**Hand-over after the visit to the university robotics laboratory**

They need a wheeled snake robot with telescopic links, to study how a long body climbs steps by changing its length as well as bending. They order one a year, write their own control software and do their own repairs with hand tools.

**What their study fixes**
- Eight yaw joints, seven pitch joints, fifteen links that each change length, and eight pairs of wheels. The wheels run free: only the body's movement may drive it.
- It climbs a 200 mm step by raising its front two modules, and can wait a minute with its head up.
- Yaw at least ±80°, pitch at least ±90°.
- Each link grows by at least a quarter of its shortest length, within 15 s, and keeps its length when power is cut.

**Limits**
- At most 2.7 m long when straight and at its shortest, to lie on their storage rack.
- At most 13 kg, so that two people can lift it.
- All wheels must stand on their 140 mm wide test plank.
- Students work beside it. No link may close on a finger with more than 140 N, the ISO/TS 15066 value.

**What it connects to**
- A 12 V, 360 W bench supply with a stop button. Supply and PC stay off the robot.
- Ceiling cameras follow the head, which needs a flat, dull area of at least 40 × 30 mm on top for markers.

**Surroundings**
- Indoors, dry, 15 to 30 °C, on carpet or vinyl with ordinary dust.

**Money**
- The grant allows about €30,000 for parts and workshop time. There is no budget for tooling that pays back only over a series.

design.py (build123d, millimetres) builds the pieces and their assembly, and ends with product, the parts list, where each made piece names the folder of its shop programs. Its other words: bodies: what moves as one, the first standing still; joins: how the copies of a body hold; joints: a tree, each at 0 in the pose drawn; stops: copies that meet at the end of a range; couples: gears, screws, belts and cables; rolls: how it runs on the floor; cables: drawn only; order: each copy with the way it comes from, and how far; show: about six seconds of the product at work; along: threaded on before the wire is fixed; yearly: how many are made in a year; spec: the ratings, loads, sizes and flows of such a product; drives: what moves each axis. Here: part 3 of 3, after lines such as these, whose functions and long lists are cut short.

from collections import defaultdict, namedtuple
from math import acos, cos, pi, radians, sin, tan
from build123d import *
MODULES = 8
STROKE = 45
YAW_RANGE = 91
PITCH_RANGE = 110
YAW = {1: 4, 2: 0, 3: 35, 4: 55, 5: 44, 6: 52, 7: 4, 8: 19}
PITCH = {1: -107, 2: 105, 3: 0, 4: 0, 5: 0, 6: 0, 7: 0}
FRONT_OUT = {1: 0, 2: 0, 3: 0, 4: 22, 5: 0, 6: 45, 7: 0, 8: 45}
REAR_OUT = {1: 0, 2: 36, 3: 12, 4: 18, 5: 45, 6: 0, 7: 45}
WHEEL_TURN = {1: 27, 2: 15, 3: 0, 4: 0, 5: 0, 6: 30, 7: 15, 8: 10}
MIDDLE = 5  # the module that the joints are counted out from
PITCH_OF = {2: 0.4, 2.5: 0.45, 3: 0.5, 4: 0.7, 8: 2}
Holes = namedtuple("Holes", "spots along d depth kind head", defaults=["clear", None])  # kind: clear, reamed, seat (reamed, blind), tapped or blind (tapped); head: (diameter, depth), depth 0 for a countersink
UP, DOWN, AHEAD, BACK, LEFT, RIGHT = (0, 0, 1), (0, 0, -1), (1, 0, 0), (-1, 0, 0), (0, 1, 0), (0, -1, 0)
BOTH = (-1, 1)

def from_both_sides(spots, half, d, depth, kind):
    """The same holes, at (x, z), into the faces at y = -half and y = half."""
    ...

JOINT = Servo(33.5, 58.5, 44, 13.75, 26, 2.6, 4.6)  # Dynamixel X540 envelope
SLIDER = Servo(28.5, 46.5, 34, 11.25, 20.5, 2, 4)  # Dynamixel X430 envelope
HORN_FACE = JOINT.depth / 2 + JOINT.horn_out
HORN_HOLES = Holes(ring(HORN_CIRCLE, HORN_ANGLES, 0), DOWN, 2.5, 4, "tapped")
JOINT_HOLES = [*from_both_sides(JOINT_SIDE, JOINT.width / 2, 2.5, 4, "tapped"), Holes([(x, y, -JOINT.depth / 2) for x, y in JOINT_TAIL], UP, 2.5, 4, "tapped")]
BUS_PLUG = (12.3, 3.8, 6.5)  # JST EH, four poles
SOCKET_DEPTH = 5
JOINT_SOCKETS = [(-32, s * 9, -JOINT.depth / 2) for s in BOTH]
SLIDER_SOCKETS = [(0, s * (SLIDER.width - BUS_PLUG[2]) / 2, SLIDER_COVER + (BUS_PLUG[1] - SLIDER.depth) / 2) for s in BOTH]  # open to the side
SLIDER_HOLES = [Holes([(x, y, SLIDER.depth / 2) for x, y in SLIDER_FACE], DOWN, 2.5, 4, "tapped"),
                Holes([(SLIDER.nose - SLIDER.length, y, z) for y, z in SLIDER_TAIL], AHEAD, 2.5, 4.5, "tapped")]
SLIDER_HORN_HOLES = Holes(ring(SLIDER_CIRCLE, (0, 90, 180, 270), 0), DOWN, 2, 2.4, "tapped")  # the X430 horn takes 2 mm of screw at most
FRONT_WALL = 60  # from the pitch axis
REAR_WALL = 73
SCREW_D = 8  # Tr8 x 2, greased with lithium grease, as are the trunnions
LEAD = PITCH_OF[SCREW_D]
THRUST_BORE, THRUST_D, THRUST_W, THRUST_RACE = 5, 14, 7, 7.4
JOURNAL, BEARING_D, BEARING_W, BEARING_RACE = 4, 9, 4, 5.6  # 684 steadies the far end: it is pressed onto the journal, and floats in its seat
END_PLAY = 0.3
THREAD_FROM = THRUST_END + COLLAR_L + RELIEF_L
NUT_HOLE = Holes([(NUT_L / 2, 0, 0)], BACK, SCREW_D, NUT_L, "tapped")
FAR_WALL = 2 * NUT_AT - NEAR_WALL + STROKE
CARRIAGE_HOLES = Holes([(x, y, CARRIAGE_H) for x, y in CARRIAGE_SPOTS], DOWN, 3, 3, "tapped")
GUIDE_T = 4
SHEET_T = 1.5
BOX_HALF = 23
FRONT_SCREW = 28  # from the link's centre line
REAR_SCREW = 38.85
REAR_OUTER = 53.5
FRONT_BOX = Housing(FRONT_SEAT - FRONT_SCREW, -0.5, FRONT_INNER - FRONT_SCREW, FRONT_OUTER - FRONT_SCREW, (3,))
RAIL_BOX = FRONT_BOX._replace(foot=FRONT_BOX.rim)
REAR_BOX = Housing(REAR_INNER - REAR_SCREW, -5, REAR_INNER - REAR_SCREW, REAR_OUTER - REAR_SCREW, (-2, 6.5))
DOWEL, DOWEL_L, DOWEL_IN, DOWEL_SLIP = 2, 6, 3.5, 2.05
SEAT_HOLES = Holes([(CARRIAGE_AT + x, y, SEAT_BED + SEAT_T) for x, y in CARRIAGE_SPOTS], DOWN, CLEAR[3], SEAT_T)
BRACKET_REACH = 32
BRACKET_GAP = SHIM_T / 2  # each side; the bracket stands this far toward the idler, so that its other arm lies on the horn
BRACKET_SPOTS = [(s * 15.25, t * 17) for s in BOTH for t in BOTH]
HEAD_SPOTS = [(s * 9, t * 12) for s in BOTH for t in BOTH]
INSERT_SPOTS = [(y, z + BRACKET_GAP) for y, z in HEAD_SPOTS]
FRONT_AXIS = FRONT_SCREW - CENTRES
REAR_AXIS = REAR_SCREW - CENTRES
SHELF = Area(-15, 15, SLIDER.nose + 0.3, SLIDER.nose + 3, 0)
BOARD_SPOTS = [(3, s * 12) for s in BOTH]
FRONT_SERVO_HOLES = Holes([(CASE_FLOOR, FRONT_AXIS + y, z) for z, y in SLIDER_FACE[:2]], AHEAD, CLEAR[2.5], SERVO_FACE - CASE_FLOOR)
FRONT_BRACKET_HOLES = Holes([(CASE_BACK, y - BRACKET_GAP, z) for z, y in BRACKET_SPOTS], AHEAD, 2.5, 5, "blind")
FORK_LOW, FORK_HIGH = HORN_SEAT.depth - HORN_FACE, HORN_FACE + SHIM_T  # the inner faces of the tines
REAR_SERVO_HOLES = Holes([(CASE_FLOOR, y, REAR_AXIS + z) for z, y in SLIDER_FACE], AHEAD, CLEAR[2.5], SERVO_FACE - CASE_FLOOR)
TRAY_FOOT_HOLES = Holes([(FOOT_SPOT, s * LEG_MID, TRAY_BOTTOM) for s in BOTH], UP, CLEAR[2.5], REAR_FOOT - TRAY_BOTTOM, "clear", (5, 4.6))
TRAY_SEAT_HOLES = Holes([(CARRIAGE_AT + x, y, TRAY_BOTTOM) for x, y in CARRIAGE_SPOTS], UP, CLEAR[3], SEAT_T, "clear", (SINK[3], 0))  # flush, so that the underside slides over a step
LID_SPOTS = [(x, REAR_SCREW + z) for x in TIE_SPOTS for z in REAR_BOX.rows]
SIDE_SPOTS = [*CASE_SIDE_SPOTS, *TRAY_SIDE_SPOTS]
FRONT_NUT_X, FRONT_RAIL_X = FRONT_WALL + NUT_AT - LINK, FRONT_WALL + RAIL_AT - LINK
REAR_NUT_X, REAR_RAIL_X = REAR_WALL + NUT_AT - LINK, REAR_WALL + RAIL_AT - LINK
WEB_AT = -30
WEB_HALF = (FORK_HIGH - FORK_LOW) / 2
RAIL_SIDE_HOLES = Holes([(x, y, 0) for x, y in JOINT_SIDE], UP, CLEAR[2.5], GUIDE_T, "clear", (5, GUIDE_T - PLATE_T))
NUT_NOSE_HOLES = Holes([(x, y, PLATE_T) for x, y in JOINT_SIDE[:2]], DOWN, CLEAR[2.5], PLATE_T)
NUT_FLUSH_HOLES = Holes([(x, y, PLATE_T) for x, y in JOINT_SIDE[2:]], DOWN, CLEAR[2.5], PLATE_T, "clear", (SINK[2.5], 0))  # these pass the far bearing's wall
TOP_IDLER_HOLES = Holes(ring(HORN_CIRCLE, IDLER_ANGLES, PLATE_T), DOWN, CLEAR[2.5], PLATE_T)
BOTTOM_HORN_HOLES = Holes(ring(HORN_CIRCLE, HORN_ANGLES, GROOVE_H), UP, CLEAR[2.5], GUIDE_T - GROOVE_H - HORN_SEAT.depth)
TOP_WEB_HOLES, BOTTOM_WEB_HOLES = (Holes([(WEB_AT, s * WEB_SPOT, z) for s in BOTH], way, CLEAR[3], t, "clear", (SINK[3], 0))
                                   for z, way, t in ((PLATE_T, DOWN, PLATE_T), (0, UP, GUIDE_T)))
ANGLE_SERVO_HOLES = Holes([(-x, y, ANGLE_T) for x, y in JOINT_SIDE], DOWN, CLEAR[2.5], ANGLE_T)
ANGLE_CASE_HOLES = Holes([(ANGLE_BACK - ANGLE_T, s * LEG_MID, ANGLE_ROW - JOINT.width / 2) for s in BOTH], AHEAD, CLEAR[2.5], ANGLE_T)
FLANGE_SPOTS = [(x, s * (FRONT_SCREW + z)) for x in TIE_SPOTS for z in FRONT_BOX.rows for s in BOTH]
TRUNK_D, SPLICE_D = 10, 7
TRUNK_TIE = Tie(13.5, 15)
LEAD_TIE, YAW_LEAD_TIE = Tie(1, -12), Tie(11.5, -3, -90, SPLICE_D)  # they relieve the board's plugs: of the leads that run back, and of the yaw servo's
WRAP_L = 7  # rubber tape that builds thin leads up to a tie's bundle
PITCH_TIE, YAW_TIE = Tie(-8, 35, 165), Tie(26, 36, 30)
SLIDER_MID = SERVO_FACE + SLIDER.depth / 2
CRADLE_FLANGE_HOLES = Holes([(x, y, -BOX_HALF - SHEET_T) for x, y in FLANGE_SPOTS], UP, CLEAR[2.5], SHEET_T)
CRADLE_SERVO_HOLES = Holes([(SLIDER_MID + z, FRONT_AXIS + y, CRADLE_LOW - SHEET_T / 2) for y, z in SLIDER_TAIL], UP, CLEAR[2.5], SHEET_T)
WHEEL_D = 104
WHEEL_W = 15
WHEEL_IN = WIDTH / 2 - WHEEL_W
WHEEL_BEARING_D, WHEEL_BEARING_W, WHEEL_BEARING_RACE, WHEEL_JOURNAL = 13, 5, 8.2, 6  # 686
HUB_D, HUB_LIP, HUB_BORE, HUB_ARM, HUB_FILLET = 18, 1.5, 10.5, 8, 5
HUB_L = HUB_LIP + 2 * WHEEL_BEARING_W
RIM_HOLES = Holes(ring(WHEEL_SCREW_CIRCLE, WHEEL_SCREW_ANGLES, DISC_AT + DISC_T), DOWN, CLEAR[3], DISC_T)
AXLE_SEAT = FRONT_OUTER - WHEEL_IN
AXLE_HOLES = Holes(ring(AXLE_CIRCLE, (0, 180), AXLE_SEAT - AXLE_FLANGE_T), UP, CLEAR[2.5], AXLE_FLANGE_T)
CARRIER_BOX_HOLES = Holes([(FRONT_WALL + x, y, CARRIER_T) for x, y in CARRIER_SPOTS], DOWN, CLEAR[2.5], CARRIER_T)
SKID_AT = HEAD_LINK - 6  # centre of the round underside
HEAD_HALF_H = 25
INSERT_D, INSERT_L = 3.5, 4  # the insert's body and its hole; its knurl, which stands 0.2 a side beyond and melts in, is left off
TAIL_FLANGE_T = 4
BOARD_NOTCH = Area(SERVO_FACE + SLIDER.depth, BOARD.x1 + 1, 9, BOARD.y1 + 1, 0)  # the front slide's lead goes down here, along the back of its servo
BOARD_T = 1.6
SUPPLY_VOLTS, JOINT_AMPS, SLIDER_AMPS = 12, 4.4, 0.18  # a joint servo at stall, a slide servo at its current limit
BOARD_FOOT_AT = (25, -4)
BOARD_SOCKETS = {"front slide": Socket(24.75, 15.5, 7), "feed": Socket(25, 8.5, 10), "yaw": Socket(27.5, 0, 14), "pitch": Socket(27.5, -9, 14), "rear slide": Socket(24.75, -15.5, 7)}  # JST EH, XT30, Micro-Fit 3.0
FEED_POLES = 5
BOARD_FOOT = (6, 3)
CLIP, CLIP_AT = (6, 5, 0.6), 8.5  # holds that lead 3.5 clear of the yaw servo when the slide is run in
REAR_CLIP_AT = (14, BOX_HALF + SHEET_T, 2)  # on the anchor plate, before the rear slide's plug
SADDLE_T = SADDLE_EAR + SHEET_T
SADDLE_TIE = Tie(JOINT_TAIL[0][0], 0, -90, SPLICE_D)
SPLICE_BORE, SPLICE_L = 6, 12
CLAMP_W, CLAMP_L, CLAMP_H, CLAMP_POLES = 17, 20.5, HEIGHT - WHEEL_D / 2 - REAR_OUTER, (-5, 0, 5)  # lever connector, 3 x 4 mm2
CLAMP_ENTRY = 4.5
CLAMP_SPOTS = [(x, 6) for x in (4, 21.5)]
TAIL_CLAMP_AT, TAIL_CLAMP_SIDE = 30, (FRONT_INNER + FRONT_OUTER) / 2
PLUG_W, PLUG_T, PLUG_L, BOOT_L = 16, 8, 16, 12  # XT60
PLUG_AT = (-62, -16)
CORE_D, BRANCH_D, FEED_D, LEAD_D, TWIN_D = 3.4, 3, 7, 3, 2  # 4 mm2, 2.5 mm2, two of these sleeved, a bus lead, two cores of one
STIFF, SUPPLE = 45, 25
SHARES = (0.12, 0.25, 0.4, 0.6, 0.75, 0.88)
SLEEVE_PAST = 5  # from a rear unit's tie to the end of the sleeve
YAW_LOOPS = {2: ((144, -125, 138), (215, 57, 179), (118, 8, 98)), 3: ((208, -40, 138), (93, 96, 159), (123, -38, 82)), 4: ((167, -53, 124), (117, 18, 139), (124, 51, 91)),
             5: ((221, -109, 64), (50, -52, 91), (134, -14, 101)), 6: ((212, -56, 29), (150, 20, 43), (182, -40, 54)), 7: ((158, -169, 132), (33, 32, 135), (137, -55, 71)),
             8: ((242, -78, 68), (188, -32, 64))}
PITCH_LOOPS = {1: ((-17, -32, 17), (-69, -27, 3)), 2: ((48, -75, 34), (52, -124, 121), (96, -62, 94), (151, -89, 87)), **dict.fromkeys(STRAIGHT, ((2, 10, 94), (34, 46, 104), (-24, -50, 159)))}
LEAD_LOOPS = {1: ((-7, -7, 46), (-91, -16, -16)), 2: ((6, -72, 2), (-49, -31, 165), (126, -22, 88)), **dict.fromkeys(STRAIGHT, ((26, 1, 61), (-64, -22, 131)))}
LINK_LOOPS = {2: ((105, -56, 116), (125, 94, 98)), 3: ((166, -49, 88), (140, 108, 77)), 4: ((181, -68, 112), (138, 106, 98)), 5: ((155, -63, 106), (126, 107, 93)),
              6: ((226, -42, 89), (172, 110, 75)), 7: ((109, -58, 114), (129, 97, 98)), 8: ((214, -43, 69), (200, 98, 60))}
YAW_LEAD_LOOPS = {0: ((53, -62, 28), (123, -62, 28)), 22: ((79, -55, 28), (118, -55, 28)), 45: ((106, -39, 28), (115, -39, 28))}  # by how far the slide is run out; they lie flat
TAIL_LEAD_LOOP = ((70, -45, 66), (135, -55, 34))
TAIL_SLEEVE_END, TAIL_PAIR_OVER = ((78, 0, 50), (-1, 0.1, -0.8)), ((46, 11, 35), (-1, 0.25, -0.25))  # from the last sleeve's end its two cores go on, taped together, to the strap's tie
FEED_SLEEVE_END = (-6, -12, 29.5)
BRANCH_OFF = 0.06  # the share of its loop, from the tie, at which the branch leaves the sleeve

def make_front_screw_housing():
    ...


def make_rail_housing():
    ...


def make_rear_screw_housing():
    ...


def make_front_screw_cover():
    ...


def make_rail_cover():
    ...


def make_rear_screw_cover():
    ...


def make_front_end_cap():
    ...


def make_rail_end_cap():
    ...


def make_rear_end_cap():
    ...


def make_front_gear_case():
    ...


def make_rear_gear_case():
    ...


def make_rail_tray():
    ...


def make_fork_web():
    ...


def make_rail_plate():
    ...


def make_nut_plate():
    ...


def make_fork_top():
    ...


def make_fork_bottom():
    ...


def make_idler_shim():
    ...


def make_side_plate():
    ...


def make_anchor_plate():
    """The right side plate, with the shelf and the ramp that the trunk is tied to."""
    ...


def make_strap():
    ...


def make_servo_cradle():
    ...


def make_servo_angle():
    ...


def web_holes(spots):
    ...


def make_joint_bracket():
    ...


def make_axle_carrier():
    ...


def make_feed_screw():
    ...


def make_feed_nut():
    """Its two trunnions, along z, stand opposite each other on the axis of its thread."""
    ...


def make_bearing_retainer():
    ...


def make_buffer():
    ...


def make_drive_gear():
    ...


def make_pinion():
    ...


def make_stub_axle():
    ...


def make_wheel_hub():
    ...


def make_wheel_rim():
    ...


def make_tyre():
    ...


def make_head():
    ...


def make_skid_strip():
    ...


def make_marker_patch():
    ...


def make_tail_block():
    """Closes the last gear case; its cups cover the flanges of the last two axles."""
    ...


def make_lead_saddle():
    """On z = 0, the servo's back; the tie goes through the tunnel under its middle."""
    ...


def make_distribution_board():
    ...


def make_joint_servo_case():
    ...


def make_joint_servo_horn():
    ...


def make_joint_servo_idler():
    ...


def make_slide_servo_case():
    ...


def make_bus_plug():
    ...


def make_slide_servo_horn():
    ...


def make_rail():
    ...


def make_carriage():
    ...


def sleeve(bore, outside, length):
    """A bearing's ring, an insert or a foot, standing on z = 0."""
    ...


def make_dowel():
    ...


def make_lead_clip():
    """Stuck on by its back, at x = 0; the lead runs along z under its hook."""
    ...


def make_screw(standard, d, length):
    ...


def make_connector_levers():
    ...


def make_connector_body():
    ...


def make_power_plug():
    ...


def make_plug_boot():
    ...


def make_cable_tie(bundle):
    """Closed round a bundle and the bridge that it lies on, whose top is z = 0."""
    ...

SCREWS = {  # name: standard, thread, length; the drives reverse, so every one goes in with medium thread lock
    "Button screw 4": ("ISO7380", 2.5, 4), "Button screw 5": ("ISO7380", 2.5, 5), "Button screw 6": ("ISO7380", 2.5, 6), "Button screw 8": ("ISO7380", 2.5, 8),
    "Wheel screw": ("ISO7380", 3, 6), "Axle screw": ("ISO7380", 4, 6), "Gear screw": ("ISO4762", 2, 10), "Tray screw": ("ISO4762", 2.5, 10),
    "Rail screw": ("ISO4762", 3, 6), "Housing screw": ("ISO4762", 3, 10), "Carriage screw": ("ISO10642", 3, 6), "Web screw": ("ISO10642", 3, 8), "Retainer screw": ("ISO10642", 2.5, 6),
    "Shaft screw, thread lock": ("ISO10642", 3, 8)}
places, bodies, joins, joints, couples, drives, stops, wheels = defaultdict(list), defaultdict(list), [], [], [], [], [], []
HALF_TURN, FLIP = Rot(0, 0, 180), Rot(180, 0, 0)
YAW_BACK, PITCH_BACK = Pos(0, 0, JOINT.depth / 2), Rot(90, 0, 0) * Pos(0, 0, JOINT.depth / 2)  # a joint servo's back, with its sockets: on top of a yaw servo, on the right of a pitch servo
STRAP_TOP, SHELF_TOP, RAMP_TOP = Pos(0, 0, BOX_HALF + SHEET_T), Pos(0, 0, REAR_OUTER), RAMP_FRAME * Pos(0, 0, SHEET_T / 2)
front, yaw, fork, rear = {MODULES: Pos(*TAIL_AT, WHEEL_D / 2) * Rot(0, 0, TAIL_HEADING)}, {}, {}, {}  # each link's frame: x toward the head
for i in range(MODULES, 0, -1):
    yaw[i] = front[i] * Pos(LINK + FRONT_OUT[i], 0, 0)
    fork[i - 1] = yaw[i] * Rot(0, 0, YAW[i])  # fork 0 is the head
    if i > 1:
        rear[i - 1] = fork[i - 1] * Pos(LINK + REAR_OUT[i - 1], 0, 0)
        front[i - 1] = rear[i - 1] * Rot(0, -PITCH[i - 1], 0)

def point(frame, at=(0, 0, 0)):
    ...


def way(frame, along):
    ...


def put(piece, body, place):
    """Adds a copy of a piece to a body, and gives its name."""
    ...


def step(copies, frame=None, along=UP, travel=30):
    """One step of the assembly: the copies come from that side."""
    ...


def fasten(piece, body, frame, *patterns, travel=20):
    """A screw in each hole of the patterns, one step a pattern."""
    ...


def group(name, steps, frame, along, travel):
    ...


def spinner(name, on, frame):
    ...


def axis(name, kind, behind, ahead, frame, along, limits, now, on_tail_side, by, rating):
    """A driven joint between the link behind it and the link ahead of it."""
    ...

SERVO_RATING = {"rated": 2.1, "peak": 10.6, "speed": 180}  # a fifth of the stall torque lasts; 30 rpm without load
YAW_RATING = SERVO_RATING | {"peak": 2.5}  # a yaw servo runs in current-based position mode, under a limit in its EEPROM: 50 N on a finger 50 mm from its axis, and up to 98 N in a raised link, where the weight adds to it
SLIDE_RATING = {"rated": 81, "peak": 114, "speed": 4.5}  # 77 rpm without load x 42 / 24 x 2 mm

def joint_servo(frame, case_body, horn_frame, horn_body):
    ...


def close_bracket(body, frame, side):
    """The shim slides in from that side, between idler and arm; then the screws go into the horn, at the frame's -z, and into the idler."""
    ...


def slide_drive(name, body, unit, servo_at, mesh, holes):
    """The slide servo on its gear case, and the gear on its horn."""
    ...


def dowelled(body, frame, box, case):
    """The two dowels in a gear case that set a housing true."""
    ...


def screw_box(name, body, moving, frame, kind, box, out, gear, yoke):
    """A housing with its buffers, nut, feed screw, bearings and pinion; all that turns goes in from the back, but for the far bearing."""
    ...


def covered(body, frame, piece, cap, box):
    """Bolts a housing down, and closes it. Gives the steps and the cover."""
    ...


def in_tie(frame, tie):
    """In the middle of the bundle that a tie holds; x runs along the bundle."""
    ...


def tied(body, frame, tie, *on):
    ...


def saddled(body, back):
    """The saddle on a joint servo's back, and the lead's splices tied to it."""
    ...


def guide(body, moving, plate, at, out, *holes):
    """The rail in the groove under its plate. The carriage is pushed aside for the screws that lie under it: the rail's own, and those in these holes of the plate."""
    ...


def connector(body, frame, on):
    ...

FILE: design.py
def front_unit(i):
    """Yaw servo, front slide and the bracket that grips the pitch servo."""
    name, body, moving, unit = f"front slide {i}", f"front unit {i}", f"yaw servo {i}", front[i] * Pos(FRONT_WALL, 0, 0)
    left, right = unit * Pos(0, FRONT_SCREW, 0) * Rot(-90, 0, 0), unit * Pos(0, -FRONT_SCREW, 0) * Rot(90, 0, 0)
    rail_side, nut_side = (yaw[i] * Pos(0, y, 0) * Rot(-90, 0, 0) for y in (-JOINT.width / 2 - GUIDE_T, JOINT.width / 2))
    case = put("Front gear case", body, unit)
    drive, by, gear = slide_drive(name, body, unit, (FRONT_AXIS, 0), 90, FRONT_SERVO_HOLES)
    servo = joint_servo(yaw[i] * FLIP, moving, fork[i - 1] * FLIP, ahead := f"fork {i - 1}" if i > 1 else "head")
    axis(name, "slide", body, moving, yaw[i], AHEAD, (0, STROKE), FRONT_OUT[i], i > MIDDLE, by, SLIDE_RATING)
    axis(f"yaw {i}", "hinge", moving, ahead, yaw[i], UP, (-YAW_RANGE, YAW_RANGE), YAW[i], i > MIDDLE, servo[:2], YAW_RATING)
    clip = put("Lead clip", body, unit * Pos(BOARD_NOTCH.x0, FRONT_AXIS + SLIDER_SOCKETS[1][1], CLIP_AT))
    rail_box = [step(servo), step(put("Rail plate", moving, rail_side), unit, RIGHT), *guide(body, moving, rail_side, FRONT_RAIL_X, FRONT_OUT[i], RAIL_SIDE_HOLES),
                step(put("Rail housing", body, right), unit, RIGHT), *fasten("Rail screw", body, right, SEAT_HOLES)]
    yoke = put("Nut plate", moving, nut_side)
    (close_right, right_cover), (close_left, left_cover) = covered(body, right, "Rail cover", "Rail end cap", RAIL_BOX), covered(body, left, "Front screw cover", "Front end cap", FRONT_BOX)
    steps = [step(case), dowelled(body, right, RAIL_BOX, case), dowelled(body, left, FRONT_BOX, case), *drive, step(clip, unit, AHEAD),
             *group(f"rail box {i}", rail_box, unit, RIGHT, 70), *close_right, step(yoke, unit, LEFT), *fasten("Button screw 6", moving, nut_side, NUT_NOSE_HOLES),
             *fasten("Retainer screw", moving, nut_side, NUT_FLUSH_HOLES),
             *group(f"front screw box {i}", screw_box(name, body, moving, left, "Front", FRONT_BOX, FRONT_OUT[i], gear, yoke), unit, LEFT, 40), *close_left,
             step(put("Servo cradle", body, unit), unit, DOWN), *fasten("Button screw 6", body, unit, CRADLE_FLANGE_HOLES), *fasten("Button screw 5", body, unit, CRADLE_SERVO_HOLES)]
    foot = put("Board foot", body, unit * Pos(*BOARD_FOOT_AT, SHELF.y1 - BOARD_FOOT[1]))
    joins.extend([[foot, by[0], "glue"], [clip, by[0], "glue"]])
    steps += [step(foot, unit, UP), step(put("Distribution board", body, unit * Pos(0, 0, SHELF.y1)), unit, UP),
              *fasten("Button screw 4", body, unit, Holes([(x, y, SHELF.y1 + BOARD_T) for x, y in BOARD_SPOTS], DOWN, 2.5, 0)),
              step(strap := put("Strap", body, unit * Pos(0, 0, BOX_HALF)), unit, UP),
              *fasten("Button screw 6", body, unit, Holes([(x, y, BOX_HALF + SHEET_T) for x, y in FLANGE_SPOTS], DOWN, 2.5, 0)),
              *[tied(body, unit * STRAP_TOP, tie, strap) for tie in (LEAD_TIE, YAW_LEAD_TIE, *[TRUNK_TIE] * (i > 1))], *saddled(moving, yaw[i] * YAW_BACK)]
    if i < MODULES:
        bracket = front[i] * Rot(90, 0, 0) * Pos(0, 0, BRACKET_GAP)
        return [*steps, step(put("Joint bracket", body, bracket), unit, BACK), *fasten("Button screw 6", body, bracket, web_holes(BRACKET_SPOTS), travel=55)]
    steps += [connector(body, unit * Pos(TAIL_CLAMP_AT, s * TAIL_CLAMP_SIDE, BOX_HALF) * Rot(0, 0, 90), on) for s, on in ((1, left_cover), (-1, right_cover))]
    return [*steps, step(put("Tail block", body, front[i]), unit, BACK),
            *fasten("Button screw 8", body, front[i], Holes([(BRACKET_REACH - TAIL_FLANGE_T, y, z) for _, y, z in FRONT_BRACKET_HOLES.spots], AHEAD, 2.5, 0), travel=55)]


def rear_unit(i):
    """Pitch servo, rear slide and fork. They are stacked round the next yaw servo, so that the fork is closed before the screw housing goes on and a driver reaches all of its screws."""
    name, body, moving, link = f"rear slide {i}", f"rear unit {i}", f"fork {i}", rear[i] * HALF_TURN
    unit, tines = link * Pos(REAR_WALL, 0, 0), fork[i] * HALF_TURN
    top, bottom, lid = tines * Pos(0, 0, FORK_HIGH), tines * Pos(0, 0, FORK_LOW - GUIDE_T), unit * Pos(0, 0, REAR_SCREW)
    case, yoke = put("Rear gear case", body, unit), put("Fork top", moving, top)
    drive, by, gear = slide_drive(name, body, unit, (0, REAR_AXIS), 0, REAR_SERVO_HOLES)
    servo = joint_servo(rear[i] * Rot(-90, 0, 0), body, front[i] * Rot(-90, 0, 0), f"front unit {i}")
    axis(name, "slide", moving, body, rear[i], AHEAD, (0, STROKE), REAR_OUT[i], i >= MIDDLE, by, SLIDE_RATING)
    axis(f"pitch {i}", "hinge", body, f"front unit {i}", rear[i], RIGHT, (-PITCH_RANGE, PITCH_RANGE), PITCH[i], i >= MIDDLE, servo[:2], SERVO_RATING)
    tine = [step(put("Fork web", moving, tines * Pos(WEB_AT, 0, FORK_LOW + WEB_HALF))), step(put("Fork bottom", moving, bottom), unit, DOWN), *fasten("Web screw", moving, bottom, BOTTOM_WEB_HOLES),
            *guide(body, moving, bottom, REAR_RAIL_X, REAR_OUT[i])]
    close, cover_copy = covered(body, lid, "Rear screw cover", "Rear end cap", REAR_BOX)
    steps = [*group(f"tine {i}", tine, unit, DOWN, 65), *fasten("Button screw 6", moving, bottom, BOTTOM_HORN_HOLES), step(put("Rail tray", body, unit), unit, DOWN),
             *fasten("Carriage screw", body, unit, TRAY_SEAT_HOLES), *group(f"rear drive {i}", [step(case), dowelled(body, lid, REAR_BOX, case), *drive], unit, UP, 65),
             *fasten("Tray screw", body, unit, TRAY_FOOT_HOLES), step(put("Idler shim", moving, tines * Pos(0, 0, HORN_FACE)), unit, UP), step(yoke, unit, UP),
             *fasten("Web screw", moving, top, TOP_WEB_HOLES), *fasten("Button screw 6", moving, top, TOP_IDLER_HOLES),
             *group(f"rear screw box {i}", screw_box(name, body, moving, lid, "Rear", REAR_BOX, REAR_OUT[i], gear, yoke), unit, UP, 30), *close,
             step(put("Side plate", body, unit * Pos(0, -BOX_HALF, 0) * Rot(90, 0, 0)), unit, RIGHT), step(anchor := put("Anchor plate", body, unit), unit, LEFT)]
    for piece, spots in (("Button screw 5", SIDE_SPOTS), ("Button screw 6", LID_SPOTS)):
        steps += fasten(piece, body, unit, *from_both_sides(spots, BOX_HALF + SHEET_T, 2.5, 0, "clear"))
    angles, mount = [link * turn * Pos(0, 0, JOINT.width / 2) for turn in (Rot(0, 0, 0), FLIP)], [step(servo)]
    for angle in angles:
        mount += [step(put("Servo angle", body, angle), angle, UP), *fasten("Button screw 5", body, angle, ANGLE_SERVO_HOLES)]
    steps += group(f"pitch mount {i}", mount, unit, BACK, 30)
    for angle in angles:
        steps += fasten("Button screw 6", body, angle, ANGLE_CASE_HOLES, travel=65)
    clip = put("Lead clip", body, unit * Plane(REAR_CLIP_AT, x_dir=LEFT, z_dir=BACK).location)
    joins.append([clip, anchor, "glue"])
    return [*steps, *[connector(body, unit * Pos(x, y, REAR_OUTER), cover_copy) for x, y in CLAMP_SPOTS], step(clip, unit, LEFT), *saddled(body, rear[i] * PITCH_BACK),
            tied(body, unit * RAMP_TOP, PITCH_TIE, anchor), tied(body, unit * SHELF_TOP, YAW_TIE, anchor)]


def wheel(i, side):
    """A free wheel on its stub axle and carrier."""
    name, body = f"{'left' if side > 0 else 'right'} wheel {i}", f"front unit {i}"
    seat = front[i] * Pos(0, side * WHEEL_IN, 0) * Rot(-90 * side, 0, 0)
    plate, spun = seat * Pos(0, 0, AXLE_SEAT), seat * Rot(0, 0, WHEEL_TURN[i])
    hub, rim, tyre = (put(piece, name, spun) for piece in ("Wheel hub", "Wheel rim", "Tyre"))
    bearings = [[put("Wheel bearing outer ring", name, at), put("Wheel bearing inner ring", body, at)] for at in (seat * Pos(0, 0, HUB_LIP + k * WHEEL_BEARING_W) for k in (0, 1))]
    joins.extend([[tyre, rim, "press"], *[[outer, hub, "press"] for outer, _ in bearings]])  # the tyre is stretched on, its rib in the rim's groove
    spinner(name, body, front[i] * Pos(0, side * (WHEEL_IN + WHEEL_W / 2), 0) * Rot(-90, 0, 0))
    if i == MIDDLE:
        wheels.append([name, tyre])
    disc = [step(hub), *[step(pair, seat, UP) for pair in bearings], step(rim, seat, UP), *fasten("Wheel screw", name, spun, RIM_HOLES), step(tyre, seat, UP)]
    steps = [step(put("Axle carrier", body, plate)), step(put("Stub axle", body, seat), seat, DOWN), *fasten("Button screw 8", body, seat, AXLE_HOLES),
             *group(f"{name} disc", disc, seat, UP, 25), *fasten("Axle screw", body, seat, Holes([(0, 0, HUB_L)], DOWN, 4, 0))]
    return [*group(f"{name} set", steps, seat, UP, 40), *fasten("Button screw 8", body, plate, CARRIER_BOX_HOLES, travel=25)]

def head_unit():
    frame, bracket = fork[0], fork[0] * Pos(0, 0, BRACKET_GAP)
    shell, skid, patch = put("Head", "head", frame), put("Skid strip", "head", frame * Pos(SKID_AT, 0, 0)), put("Marker patch", "head", frame * Pos(0, 0, HEAD_HALF_H))
    inserts = [put("Insert", "head", frame * Plane((BRACKET_REACH, y, z), z_dir=BACK).location) for y, z in INSERT_SPOTS]
    joins.extend([[skid, shell, "glue"], [patch, shell, "glue"], *[[insert, shell, "press"] for insert in inserts]])  # the inserts are set hot
    return [step(shell), step(inserts, frame, BACK), step(skid, frame, (0.3, 0, -0.95), 55), step(patch, frame, UP),
            step(put("Joint bracket", "head", bracket), frame, BACK), *fasten("Button screw 6", "head", bracket, web_holes(HEAD_SPOTS), travel=55)]


bodies[f"front unit {MIDDLE}"] = []
order = [*group("head unit", head_unit(), None, None, 0), *group("front link 1", front_unit(1), fork[0], BACK, 60), *close_bracket("head", fork[0], LEFT)]
for i in range(1, MODULES):
    module = [*group(f"front link {i + 1}", front_unit(i + 1), None, None, 0), *rear_unit(i)]
    order += [*group(f"module {i}", module, front[i], BACK, 60), *close_bracket(f"front unit {i}", front[i] * Rot(90, 0, 0), RIGHT if PITCH[i] > 0 else LEFT), *wheel(i, 1), *wheel(i, -1)]
order += wheel(MODULES, 1) + wheel(MODULES, -1)
plug_at = front[MODULES] * Pos(*PLUG_AT, -WHEEL_D / 2) * Rot(0, 0, 45)  # it hangs free on its lead, and is counted with the tail's body
order.append(step([put("Power plug", f"front unit {MODULES}", plug_at), put("Plug boot", f"front unit {MODULES}", plug_at * Pos(0, 0, PLUG_L))], plug_at, UP))

# ================================================================ cables
cables = []
RED, DARK, SLEEVE = "red plastic", "black plastic", "#202020 rubber"
BOARD_TOP = SHELF.y1 + BOARD_T
SOCKET_X, SOCKET_Y, SOCKET_Z = *JOINT_SOCKETS[1][:2], BUS_PLUG[2] - SOCKET_DEPTH  # the top of a plug, over a joint servo's back
SLIDER_BACK = SLIDER_MID - SLIDER_SOCKETS[0][2]
TIE, BUNDLE = (in_tie(STRAP_TOP, tie).position for tie in (TRUNK_TIE, LEAD_TIE))
PLUG_TOPS = {key: Vector(socket.x, socket.y, BOARD_TOP + socket.top) for key, socket in BOARD_SOCKETS.items()}
FEED_PINS = [PLUG_TOPS["feed"] + (s * FEED_POLES / 2, 0, 0) for s in BOTH]


def stations(body, frame, *rows):
    return [[body, point(frame, at), way(frame, Vector(along).normalized())] for at, along in rows]


def hang(start, end, frame, handles, shares=SHARES, stiff=STIFF):
    """A free loop between two stations."""
    a, b = Vector(start[1]), Vector(end[1])
    curve = Edge.make_bezier(a, a + Vector(start[2]) * stiff, *[point(frame, handle) for handle in handles], b - Vector(end[2]) * stiff, b)
    return [start, *[[(start if share < 0.5 else end)[0], point(Pos(), curve @ share), way(Pos(), curve % share)] for share in shares], end]


def anchored(body, frame, tie, out):
    """Where a sleeve ends on a rear unit, and where it lies in its tie; out: 1 if it leaves here, -1 if it arrives."""
    return stations(body, in_tie(frame, tie), ((-SLEEVE_PAST, 0, 0), (out, 0, 0)), ((0, 0, 0), (out, 0, 0)))


def wrapped(body, unit, tie):
    """The tape in one of the strap's ties; gives its two ends."""
    cable(tie.d, SLEEVE, ends := stations(body, in_tie(unit * STRAP_TOP, tie), *[((s * WRAP_L / 2, 0, 0), AHEAD) for s in BOTH]))
    return ends


def cores(run, aside, lift=0):
    """The way of one core inside its sleeve."""
    rows, across = [], Vector(run[0][2]).cross(Vector(UP))
    for body, at, along in run:
        across = (across - Vector(along) * across.dot(Vector(along))).normalized()
        rows += stations(body, Pos(), (Vector(at) + across * aside + across.cross(Vector(along)) * lift, along))
    return rows


def cable(d, finish, *runs):
    cables.append({"d": d, "finish": finish, "through": [station for run in runs for station in run]})


def entry(spot, pole):
    return spot[0] + CLAMP_POLES[pole], spot[1] + CLAMP_L / 2, REAR_OUTER + CLAMP_ENTRY


def in_splice(body, back, s, level, *along, aside=0):
    """Places in a joint servo's splice sleeve, from -1 at one end to 1 at the other; s: the way along y; level: -1 below, 1 above."""
    return stations(body, back, *[((SADDLE_TIE.at + aside, s * share * SPLICE_L / 2, SADDLE_T + (SPLICE_D + level * LEAD_D) / 2), (0, s, 0)) for share in along])


def spliced(body, back, s):
    """The tails from a lead's splices to both plugs of a joint servo; gives the lead's end."""
    for aside, plug, over in ((-1, s, [((-37.5, 13 * s, 9.5), (1, 0, 0.3))]), (1, -s, [((-36, 10 * s, 12.5), (0.6, -0.2 * s, 1)), ((SOCKET_X, -2 * s, 14), (0, -s, -0.4))])):
        cable(TWIN_D, DARK, in_splice(body, back, s, -1, 0, 1, aside=aside), stations(body, back, *over, ((SOCKET_X, plug * SOCKET_Y, SOCKET_Z), DOWN)))
    return in_splice(body, back, s, -1, -1, 0)


def front_leads(i, body, unit):
    """To the slide servo below the board, through its clip, and to the yaw servo in a loop between two ties that takes up what the slide has not run out."""
    down, side, top = BOARD_NOTCH.x0 + CLIP[2] + LEAD_D / 2, FRONT_AXIS + SLIDER_SOCKETS[1][1], PLUG_TOPS["front slide"]
    cable(LEAD_D, DARK, stations(body, unit, (top, UP), (((top.X + down) / 2, (top.Y + side) / 2, top.Z + 5), AHEAD), ((down, side, top.Z), DOWN), ((down, side, 3), DOWN), ((BOARD_NOTCH.x0, side, 0), (-1, 0, -0.5))))
    (held, free), (end, splice) = wrapped(body, unit, YAW_LEAD_TIE), spliced(f"yaw servo {i}", yaw[i] * YAW_BACK, 1)
    cable(LEAD_D, DARK, stations(body, unit, (PLUG_TOPS["yaw"], UP), ((19, 4, 35.5), (-1, 0.4, -0.4))), [held],
          hang(free, end, front[i], YAW_LEAD_LOOPS[FRONT_OUT[i]] if i < MODULES else TAIL_LEAD_LOOP, stiff=SUPPLE), [splice])


def yaw_loop(i, body, unit):
    """The data link from the rear unit ahead; gives the way of the trunk's sleeve from there, and where its two cores begin."""
    ahead, box, servo, back = f"rear unit {i - 1}", rear[i - 1] * HALF_TURN * Pos(REAR_WALL, 0, 0), f"yaw servo {i}", yaw[i] * YAW_BACK
    (cuff, tie), (held, past) = anchored(ahead, box * SHELF_TOP, YAW_TIE, 1), in_splice(servo, back, -1, 1, -1, 1)
    cable(TWIN_D, DARK, stations(ahead, rear[i - 1] * PITCH_BACK, ((SOCKET_X - 3, SOCKET_Y, SOCKET_Z), UP)),
          stations(ahead, box, ((-31, 36, 17), (0.8, 0, 1)), ((-18, 27, 46), (0.3, -0.1, 1)), ((-4, 24, REAR_OUTER + 1.5), AHEAD)), [cuff],
          hang(tie, held, front[i], LINK_LOOPS[i], stiff=SUPPLE), [past], stations(servo, back, ((-38, -13, 11), (1, 0, -0.2)), ((SOCKET_X - 3, -SOCKET_Y, SOCKET_Z), DOWN)))
    end = stations(body, unit, (TIE, BACK) if i < MODULES else TAIL_SLEEVE_END)
    return [cuff, *hang(tie, *end, front[i], YAW_LOOPS[i])], [stations(ahead, box, (entry(spot, 2), LEFT)) for spot in CLAMP_SPOTS]


def pitch_loop(i, body, unit, sleeve, starts):
    """The trunk on to the rear unit's connectors, this module's branch back from them, and the leads to the two servos behind, which both pass the pitch servo's tie."""
    behind, box, back = f"rear unit {i}", rear[i] * HALF_TURN * Pos(REAR_WALL, 0, 0), rear[i] * PITCH_BACK
    cuff, tie = anchored(behind, box * RAMP_TOP, PITCH_TIE, -1)
    ends = (sleeve[-1] if sleeve else stations(body, unit, (FEED_SLEEVE_END, BACK))[0], tie, front[i], PITCH_LOOPS[i])
    span = [*hang(*ends), cuff]
    cable(TRUNK_D if sleeve else FEED_D, SLEEVE, sleeve[:-1], span)
    for spot, colour, s, first in zip(CLAMP_SPOTS, (RED, DARK), BOTH, starts):
        cable(CORE_D, colour, first, cores(sleeve[:-1] + span, s * CORE_D / 2, -1.5), stations(behind, box, (entry(spot, 0), RIGHT)))
    for spot, s, pin in zip(CLAMP_SPOTS, BOTH, FEED_PINS):
        inside = [hang(*ends, (BRANCH_OFF,))[1], *span[2:]] if sleeve else stations(body, unit, (BUNDLE - (0, 0, 1.8), BACK)) + span
        cable(BRANCH_D, DARK, stations(body, unit, (pin, UP), (pin + (-9, s * BRANCH_D / 2 + (1 if sleeve else -7), 13), (-1, 0.3 if sleeve else -0.8, -0.3))),
              cores(inside, s * BRANCH_D / 2, 1.8 if sleeve else 0), stations(behind, box, (entry(spot, 1), RIGHT)))
    clipped = Vector(REAR_CLIP_AT) + (0, CLIP[2] + LEAD_D / 2, 0)
    onward = stations(behind, box, ((-20, 30, -16), AHEAD), (clipped - (CLIP[1] / 2, 0, 0), AHEAD), (clipped + (CLIP[1] / 2, 0, 0), AHEAD), ((SLIDER_BACK, SLIDER.width / 2, REAR_AXIS), RIGHT))
    for key, s, end in (("pitch", 1, spliced(behind, back, -1)), ("rear slide", -1, in_splice(behind, back, -1, 1, -1, 1) + onward)):
        *held, free = stations(body, unit, (PLUG_TOPS[key], UP), ((19, LEAD_TIE.side + 2.5 * s, 34 + s), BACK), *[(BUNDLE + (x, s * LEAD_D / 2, 1.3 * (not sleeve)), BACK) for x in (WRAP_L / 2, -WRAP_L / 2)])
        cable(LEAD_D, DARK, held, hang(free, end[0], front[i] * Pos(0, s * LEAD_D / 2, 0), LEAD_LOOPS[i], stiff=SUPPLE), end[1:])


def tail_leads(body, unit, sleeve, starts):
    """The trunk's end and the supply lead, each tied to the strap before it turns into the connectors, and the last board's branch."""
    pair = [sleeve[-1], *stations(body, unit, TAIL_PAIR_OVER, *[(TIE + (x, 0, 0), BACK) for x in (WRAP_L / 2, -WRAP_L / 2)])]
    cable(TRUNK_D, SLEEVE, sleeve)
    cable(FEED_D, SLEEVE, pair)
    wrapped(body, unit, TRUNK_TIE)
    turns = {1: [((-1, 26.5, 29), LEFT)], -1: [((-7, 1, 37), (-0.2, -1, 0.1)), ((-3, -28, 34), (0.5, -1, -0.3))]}
    overs = {1: [((5, 29, 35), (0, -1, 1)), ((10, 8, 42), RIGHT), ((12, -5, 37), (-0.3, -1, -0.7))], -1: []}
    for side, colour, pin, first in zip((1, -1), (RED, DARK), FEED_PINS, starts):
        inner, middle, outer = ((TAIL_CLAMP_AT - CLAMP_L / 2, side * (TAIL_CLAMP_SIDE + y), BOX_HALF + CLAMP_ENTRY) for y in CLAMP_POLES)
        cable(CORE_D, colour, first, cores(sleeve[:-1] + pair, side * CORE_D / 2), stations(body, unit, *turns[side], (outer, AHEAD)))
        cable(BRANCH_D, colour, stations(body, unit, (inner, BACK), ((13, 25 * side, 37), (0.2, -0.2 * side, 1)), ((pin.X - 2, 4 + 11 * side, 47), (0.5, -side, 0)), (pin, DOWN)))
        cable(CORE_D, colour, stations(body, unit, (middle, BACK), *overs[side], (BUNDLE + (WRAP_L / 2, side * CORE_D / 2, 0), BACK),
                                       ((-45, 2 * side - 9, 42), (-1, 0, 0)), ((-100, 2 * side - 12, 12), (-0.6, -0.1, -0.8))),
              stations(body, plug_at, *[((side * CORE_D / 2, 0, z), DOWN) for z in (PLUG_L + BOOT_L, PLUG_L)]))


for i in range(1, MODULES + 1):
    link = f"front unit {i}", front[i] * Pos(FRONT_WALL, 0, 0)
    front_leads(i, *link)
    wrapped(*link, LEAD_TIE)
    trunk = yaw_loop(i, *link) if i > 1 else ([], [])
    pitch_loop(i, *link, *trunk) if i < MODULES else tail_leads(*link, *trunk)


SWAY, WAVE_STEP, HUMP, BRIDGE, UPRIGHT, ADVANCE = 46, 72, 15, 46, 90, 600


def stance(phase, pitches, out, travel):
    yaws = {i: 0 if phase is None else round(SWAY * sin(radians(phase - WAVE_STEP * i))) for i in range(1, MODULES + 1)}
    move = {"roll": travel}
    for i in yaws:
        move |= {f"yaw {i}": yaws[i] - YAW[i], f"front slide {i}": out - FRONT_OUT[i]}
        move |= {f"pitch {i}": pitches.get(i, 0) - PITCH[i], f"rear slide {i}": out - REAR_OUT[i]} if i < MODULES else {}
        move |= {f"{side} wheel {i}": round(360 * travel / (pi * WHEEL_D)) for side in ("left", "right") if i != MIDDLE}
    return move


show = [{"move": stance(0, {}, 0, 0), "seconds": 1.1},
        *[{"move": stance(phase, {}, STROKE * phase / 360, ADVANCE * phase / 450), "seconds": 0.55, "steady": True} for phase in (90, 180, 270, 360)],
        {"move": stance(None, {}, STROKE, ADVANCE), "seconds": 0.6},
        {"move": stance(None, {2: HUMP, 3: -2 * HUMP, 4: HUMP, 5: HUMP, 6: -2 * HUMP, 7: HUMP}, STROKE, ADVANCE), "seconds": 0.8},
        {"move": stance(None, {1: -BRIDGE, 2: BRIDGE}, 16, ADVANCE), "seconds": 1},
        {"move": stance(None, {1: -UPRIGHT, 2: UPRIGHT}, 0, ADVANCE), "seconds": 0.8}]


def copies(piece, shape):
    return [place * shape for place in places[piece]]


def screws(piece):
    return copies(piece, make_screw(*SCREWS[piece]))


if __name__ == "__main__":
    assembly = Compound(children=[
        *copies("Front gear case", make_front_gear_case()),  # Front gear case
        *copies("Front screw housing", make_front_screw_housing()),  # Front screw housing
        *copies("Rail housing", make_rail_housing()),  # Rail housing
        *copies("Front end cap", make_front_end_cap()),  # Front end cap
        *copies("Front screw cover", make_front_screw_cover()),  # Front screw cover
        *copies("Rail cover", make_rail_cover()),  # Rail cover
        *copies("Strap", make_strap()),  # Strap
        *copies("Servo cradle", make_servo_cradle()),  # Servo cradle
        *copies("Rail plate", make_rail_plate()),  # Rail plate
        *copies("Nut plate", make_nut_plate()),  # Nut plate
        *copies("Joint bracket", make_joint_bracket()),  # Joint bracket
        *copies("Rear gear case", make_rear_gear_case()),  # Rear gear case
        *copies("Rear screw housing", make_rear_screw_housing()),  # Rear screw housing
        *copies("Rear screw cover", make_rear_screw_cover()),  # Rear screw cover
        *copies("Rear end cap", make_rear_end_cap()),  # Rear end cap
        *copies("Rail tray", make_rail_tray()),  # Rail tray
        *copies("Side plate", make_side_plate()),  # Side plate
        *copies("Anchor plate", make_anchor_plate()),  # Anchor plate
        *copies("Idler shim", make_idler_shim()),  # Idler shim
        *copies("Servo angle", make_servo_angle()),  # Servo angle
        *copies("Fork top", make_fork_top()),  # Fork top
        *copies("Fork bottom", make_fork_bottom()),  # Fork bottom
        *copies("Fork web", make_fork_web()),  # Fork web
        *copies("Feed screw", make_feed_screw()),  # Feed screw
        *copies("Feed nut", make_feed_nut()),  # Feed nut
        *copies("Bearing retainer", make_bearing_retainer()),  # Bearing retainer
        *copies("Buffer", make_buffer()),  # Buffer
        *copies("Drive gear", make_drive_gear()),  # Drive gear
        *copies("Pinion", make_pinion()),  # Pinion
        *copies("Axle carrier", make_axle_carrier()),  # Axle carrier
        *copies("Stub axle", make_stub_axle()),  # Stub axle
        *copies("Wheel hub", make_wheel_hub()),  # Wheel hub
        *copies("Wheel rim", make_wheel_rim()),  # Wheel rim
        *copies("Tyre", make_tyre()),  # Tyre
        *copies("Head", make_head()),  # Head
        *copies("Skid strip", make_skid_strip()),  # Skid strip
        *copies("Marker patch", make_marker_patch()),  # Marker patch
        *copies("Tail block", make_tail_block()),  # Tail block
        *copies("Distribution board", make_distribution_board()),  # Distribution board
        *copies("Rail end cap", make_rail_end_cap()),  # Rail end cap
        *copies("Lead saddle", make_lead_saddle()),  # Lead saddle
        *copies("Joint servo case", make_joint_servo_case()),  # Joint servo case
        *copies("Joint servo horn", make_joint_servo_horn()),  # Joint servo horn
        *copies("Joint servo idler", make_joint_servo_idler()),  # Joint servo idler
        *copies("Slide servo case", make_slide_servo_case()),  # Slide servo case
        *copies("Slide servo horn", make_slide_servo_horn()),  # Slide servo horn
        *copies("Joint servo plug", make_bus_plug()),  # Joint servo plug
        *copies("Slide servo plug", make_bus_plug()),  # Slide servo plug
        *copies("Rail", make_rail()),  # Rail
        *copies("Carriage", make_carriage()),  # Carriage
        *copies("Thrust bearing outer ring", sleeve(THRUST_RACE + 0.4, THRUST_D, THRUST_W)),  # Thrust bearing outer ring
        *copies("Thrust bearing inner ring", sleeve(THRUST_BORE, THRUST_RACE, THRUST_W)),  # Thrust bearing inner ring
        *copies("Screw bearing outer ring", sleeve(BEARING_RACE + 0.4, BEARING_D, BEARING_W)),  # Screw bearing outer ring
        *copies("Screw bearing inner ring", sleeve(JOURNAL, BEARING_RACE, BEARING_W)),  # Screw bearing inner ring
        *copies("Wheel bearing outer ring", sleeve(WHEEL_BEARING_RACE + 0.4, WHEEL_BEARING_D, WHEEL_BEARING_W)),  # Wheel bearing outer ring
        *copies("Wheel bearing inner ring", sleeve(WHEEL_JOURNAL, WHEEL_BEARING_RACE, WHEEL_BEARING_W)),  # Wheel bearing inner ring
        *copies("Insert", sleeve(2.5, INSERT_D, -INSERT_L)),  # Insert
        *copies("Dowel", make_dowel()),  # Dowel
        *copies("Lead clip", make_lead_clip()),  # Lead clip
        *copies("Board foot", sleeve(0, *BOARD_FOOT)),  # Board foot
        *copies("Connector body", make_connector_body()),  # Connector body
        *copies("Connector levers", make_connector_levers()),  # Connector levers
        *copies("Cable tie", make_cable_tie(TRUNK_D)),  # Cable tie
        *copies("Small cable tie", make_cable_tie(SPLICE_D)),  # Small cable tie
        *copies("Splice sleeve", sleeve(SPLICE_BORE, SPLICE_D, SPLICE_L)),  # Splice sleeve
        *copies("Power plug", make_power_plug()),  # Power plug
        *copies("Plug boot", make_plug_boot()),  # Plug boot
        *screws("Button screw 4"),  # Button screw 4
        *screws("Button screw 5"),  # Button screw 5
        *screws("Button screw 6"),  # Button screw 6
        *screws("Button screw 8"),  # Button screw 8
        *screws("Wheel screw"),  # Wheel screw
        *screws("Axle screw"),  # Axle screw
        *screws("Gear screw"),  # Gear screw
        *screws("Tray screw"),  # Tray screw
        *screws("Rail screw"),  # Rail screw
        *screws("Housing screw"),  # Housing screw
        *screws("Carriage screw"),  # Carriage screw
        *screws("Web screw"),  # Web screw
        *screws("Retainer screw"),  # Retainer screw
        *screws("Shaft screw, thread lock"),  # Shaft screw, thread lock
    ])


def threads(*patterns):
    return [{"male": False, "d": h.d, "pitch": PITCH_OF[h.d], "from": list(spot), "to": list(Vector(spot) + Vector(h.along) * h.depth)} for h in patterns for spot in h.spots]


def made(name, material, finish, **more):
    return {name: {"folder": name.lower().replace(" ", "_"), "material": material, "finish": finish, **more}}


def bought(name, what, material, finish, grams, **more):
    return {name: {"bought": what, "material": material, "finish": finish, "grams": grams, **more}}


PLATE_ALLOY, STRONG_ALLOY, SHEET_ALLOY, BRIGHT, BLACK = "aluminium 6061-T6", "aluminium 7075-T6", "aluminium 5052-H32", "aluminium", "#181818 anodised"
JOINT_SERVO = "bus servo XM540-W270, 12 V 4.4 A, 10.6 N m stall, 30 rpm, 272:1, absolute magnetic encoder, RS-485, with idler"
SLIDE_SERVO = "bus servo XM430-W210, 12 V 2.3 A, 3 N m stall, 77 rpm, 213:1, single-turn absolute magnetic encoder, RS-485"
GUIDE = "profile rail and carriage miniature 9, long, 86 long, 2.55 kN"
CONNECTOR = "lever terminal connector 3 x 4 mm2, 32 A"
PLUG = "DC supply inlet plug XT60, 12 V 30 A, 2 poles, with its sleeve"
THRUST_BEARING = "double row angular contact ball bearing 30/5-2Z, 5 x 14 x 7, C 1.8 kN, C0 0.95 kN"
pieces = {}
for name in ("Front gear case", "Front screw housing", "Rail housing", "Rear gear case", "Rear screw housing", "Rail tray", "Fork web"):
    pieces |= made(name, PLATE_ALLOY, BRIGHT)
for name in ("Rail plate", "Nut plate", "Fork top", "Fork bottom", "Axle carrier", "Bearing retainer"):
    pieces |= made(name, STRONG_ALLOY, BRIGHT)
for name in ("Front screw cover", "Rail cover", "Rear screw cover", "Front end cap", "Rear end cap", "Strap", "Servo cradle", "Side plate", "Anchor plate", "Idler shim"):
    pieces |= made(name, SHEET_ALLOY, BRIGHT)
pieces |= {
    **made("Joint bracket", SHEET_ALLOY, BLACK), **made("Servo angle", SHEET_ALLOY, BLACK),
    **made("Feed screw", "stainless steel 303", "stainless steel", threads=[{"male": True, "d": SCREW_D, "pitch": LEAD, "from": [0, 0, THREAD_FROM], "to": [0, 0, FAR_WALL - END_PLAY]}]),
    **made("Feed nut", "phosphor bronze", "bronze", threads=threads(NUT_HOLE)), **made("Buffer", "rubber NBR", "black rubber"),
    **made("Drive gear", "acetal (POM)", "white plastic"), **made("Pinion", STRONG_ALLOY, BRIGHT),
    **made("Stub axle", STRONG_ALLOY, BLACK), **made("Wheel hub", PLATE_ALLOY, BLACK), **made("Wheel rim", "PA12", "#151515 plastic"), **made("Tyre", "rubber NR", "black rubber"),
    **made("Head", "PA12", "#262626 plastic"), **made("Skid strip", "PET", "#b08d5e plastic"), **made("Marker patch", "felt", "black felt"), **made("Tail block", "PA12", "#151515 plastic"),
    **made("Distribution board", "FR4", "black plastic"), **made("Rail end cap", SHEET_ALLOY, BRIGHT), **made("Lead saddle", "PA12", "#151515 plastic"),
    **bought("Joint servo case", JOINT_SERVO, "aluminium", "#1c1c1c paint", 153, threads=threads(*JOINT_HOLES)),
    **bought("Joint servo horn", JOINT_SERVO, "aluminium", BLACK, 6, threads=threads(HORN_HOLES)),
    **bought("Joint servo idler", JOINT_SERVO, "aluminium", BRIGHT, 6, threads=threads(HORN_HOLES)),
    **bought("Slide servo case", SLIDE_SERVO, "aluminium", "#1c1c1c paint", 78, threads=threads(*SLIDER_HOLES)),
    **bought("Slide servo horn", SLIDE_SERVO, "aluminium", BLACK, 4, threads=threads(SLIDER_HORN_HOLES)),
    **bought("Joint servo plug", JOINT_SERVO, "PA6", "white plastic", 0.2), **bought("Slide servo plug", SLIDE_SERVO, "PA6", "white plastic", 0.2),
    **bought("Rail", GUIDE, "bearing steel", "ground steel", 33), **bought("Carriage", GUIDE, "bearing steel", "ground steel", 26, threads=threads(CARRIAGE_HOLES)),
    **bought("Thrust bearing outer ring", THRUST_BEARING, "bearing steel", "bright steel", 4.5), **bought("Thrust bearing inner ring", THRUST_BEARING, "bearing steel", "bright steel", 1.5),
    "Screw bearing outer ring": {"bought": "BEARING 684"}, "Screw bearing inner ring": {"bought": "BEARING 684"}, "Dowel": {"bought": f"ISO2338 {DOWEL}x{DOWEL_L}"},
    "Wheel bearing outer ring": {"bought": "BEARING 686"}, "Wheel bearing inner ring": {"bought": "BEARING 686"},
    "Insert": {"bought": f"INSERT M2.5x{INSERT_L}"}, **bought("Board foot", "self-adhesive rubber pad 6 x 3", "rubber", "black rubber", 0.1),
    **bought("Connector body", CONNECTOR, "PA6", "light grey plastic", 3.5), **bought("Connector levers", CONNECTOR, "PA6", "#f0641e plastic", 0.8),
    **bought("Cable tie", "releasable nylon tie, 2.5 wide", "PA6", "black plastic", 0.2), **bought("Lead clip", "self-adhesive cable clip for 3 mm", "PA6", "black plastic", 0.1),
    **bought("Small cable tie", "short releasable nylon tie, 2.5 wide", "PA6", "black plastic", 0.15),
    **bought("Splice sleeve", "adhesive-lined heat-shrink sleeve, over two insulated solder splices of 0.5 mm2 to 2 x 0.33 mm2", "LDPE", "black plastic", 0.3),
    **bought("Power plug", PLUG, "PA6", "#f0b020 plastic", 4), **bought("Plug boot", PLUG, "PVC", "black plastic", 0.5),
    **{name: {"bought": f"{standard} M{d}x{length}", "finish": "blackened steel" if name == "Axle screw" else "stainless steel"} for name, (standard, d, length) in SCREWS.items()},
}

product = {
    "name": "Wheeled snake robot with telescopic links",
    "yearly": 1,
    "pieces": pieces,
    "bodies": dict(bodies),
    "joins": joins,
    "joints": joints,
    "stops": stops,
    "couples": couples,
    "drives": drives,
    "order": order,
    # Supply: one rail of 12 V, 30 A, from a bench supply whose latching stop button cuts it; it comes in by the XT60 plug.
    # All 30 drives at their rated loads draw 16 A, and 23 A with the two pitch servos of a bridge at stall; the PC shares out the servos' goal currents so that their sum stays under 28 A.
    # Trunk: 2 x 4 mm2 from the tail's lever connectors to those of each rear unit. A branch of 2 x 2.5 mm2 runs in its sleeve to each module's board (XT30, 9.2 A at most).
    # Both are silicone wire that bears the 30 A to which the supply limits a short.
    # Each servo has its driver, current sensing and encoder inside, and a four-core lead (12 V, return, RS-485 pair) with a time-lag fuse of its own on that board. No brakes or fans.
    # J2 yaw and J4 pitch: 4.4 A at stall, fuse 5 A, Micro-Fit 8.5 A, 0.5 mm2. At the servo, 12 V and return each end in an insulated solder splice with two tails of 0.33 mm2,
    # one to each JST EH plug: one wire in every contact, and 2.2 A of its 3 A. The pair is 0.14 mm2 and goes to the first plug. The splices lie in a sleeve that is tied to the servo's saddle.
    # J3 front slide and J5 rear slide: 0.18 A, fuse 0.5 A, which a stall without the current limit (2.3 A) blows; 0.33 mm2, JST EH 3 A, with a clip before the servo's plug.
    # Data: the PC plugs into the last board's free J4. A link with the pair only, so that no fuse is bypassed, goes on from each yaw servo's second plug
    # to that of the pitch servo ahead of it, through the yaw servo's tie and the trunk's. The switch on the first and the last board closes the bus with 120 ohms.
    # The boards' own plugs (XT30, Micro-Fit and JST EH) belong to the leads and are not drawn
    "cables": cables,
    "rolls": {"along": way(front[MIDDLE], AHEAD), "wheels": wheels},
    "show": show,
    "spec": {"grams": 10000, "volts": SUPPLY_VOLTS, "watts": 360},
}
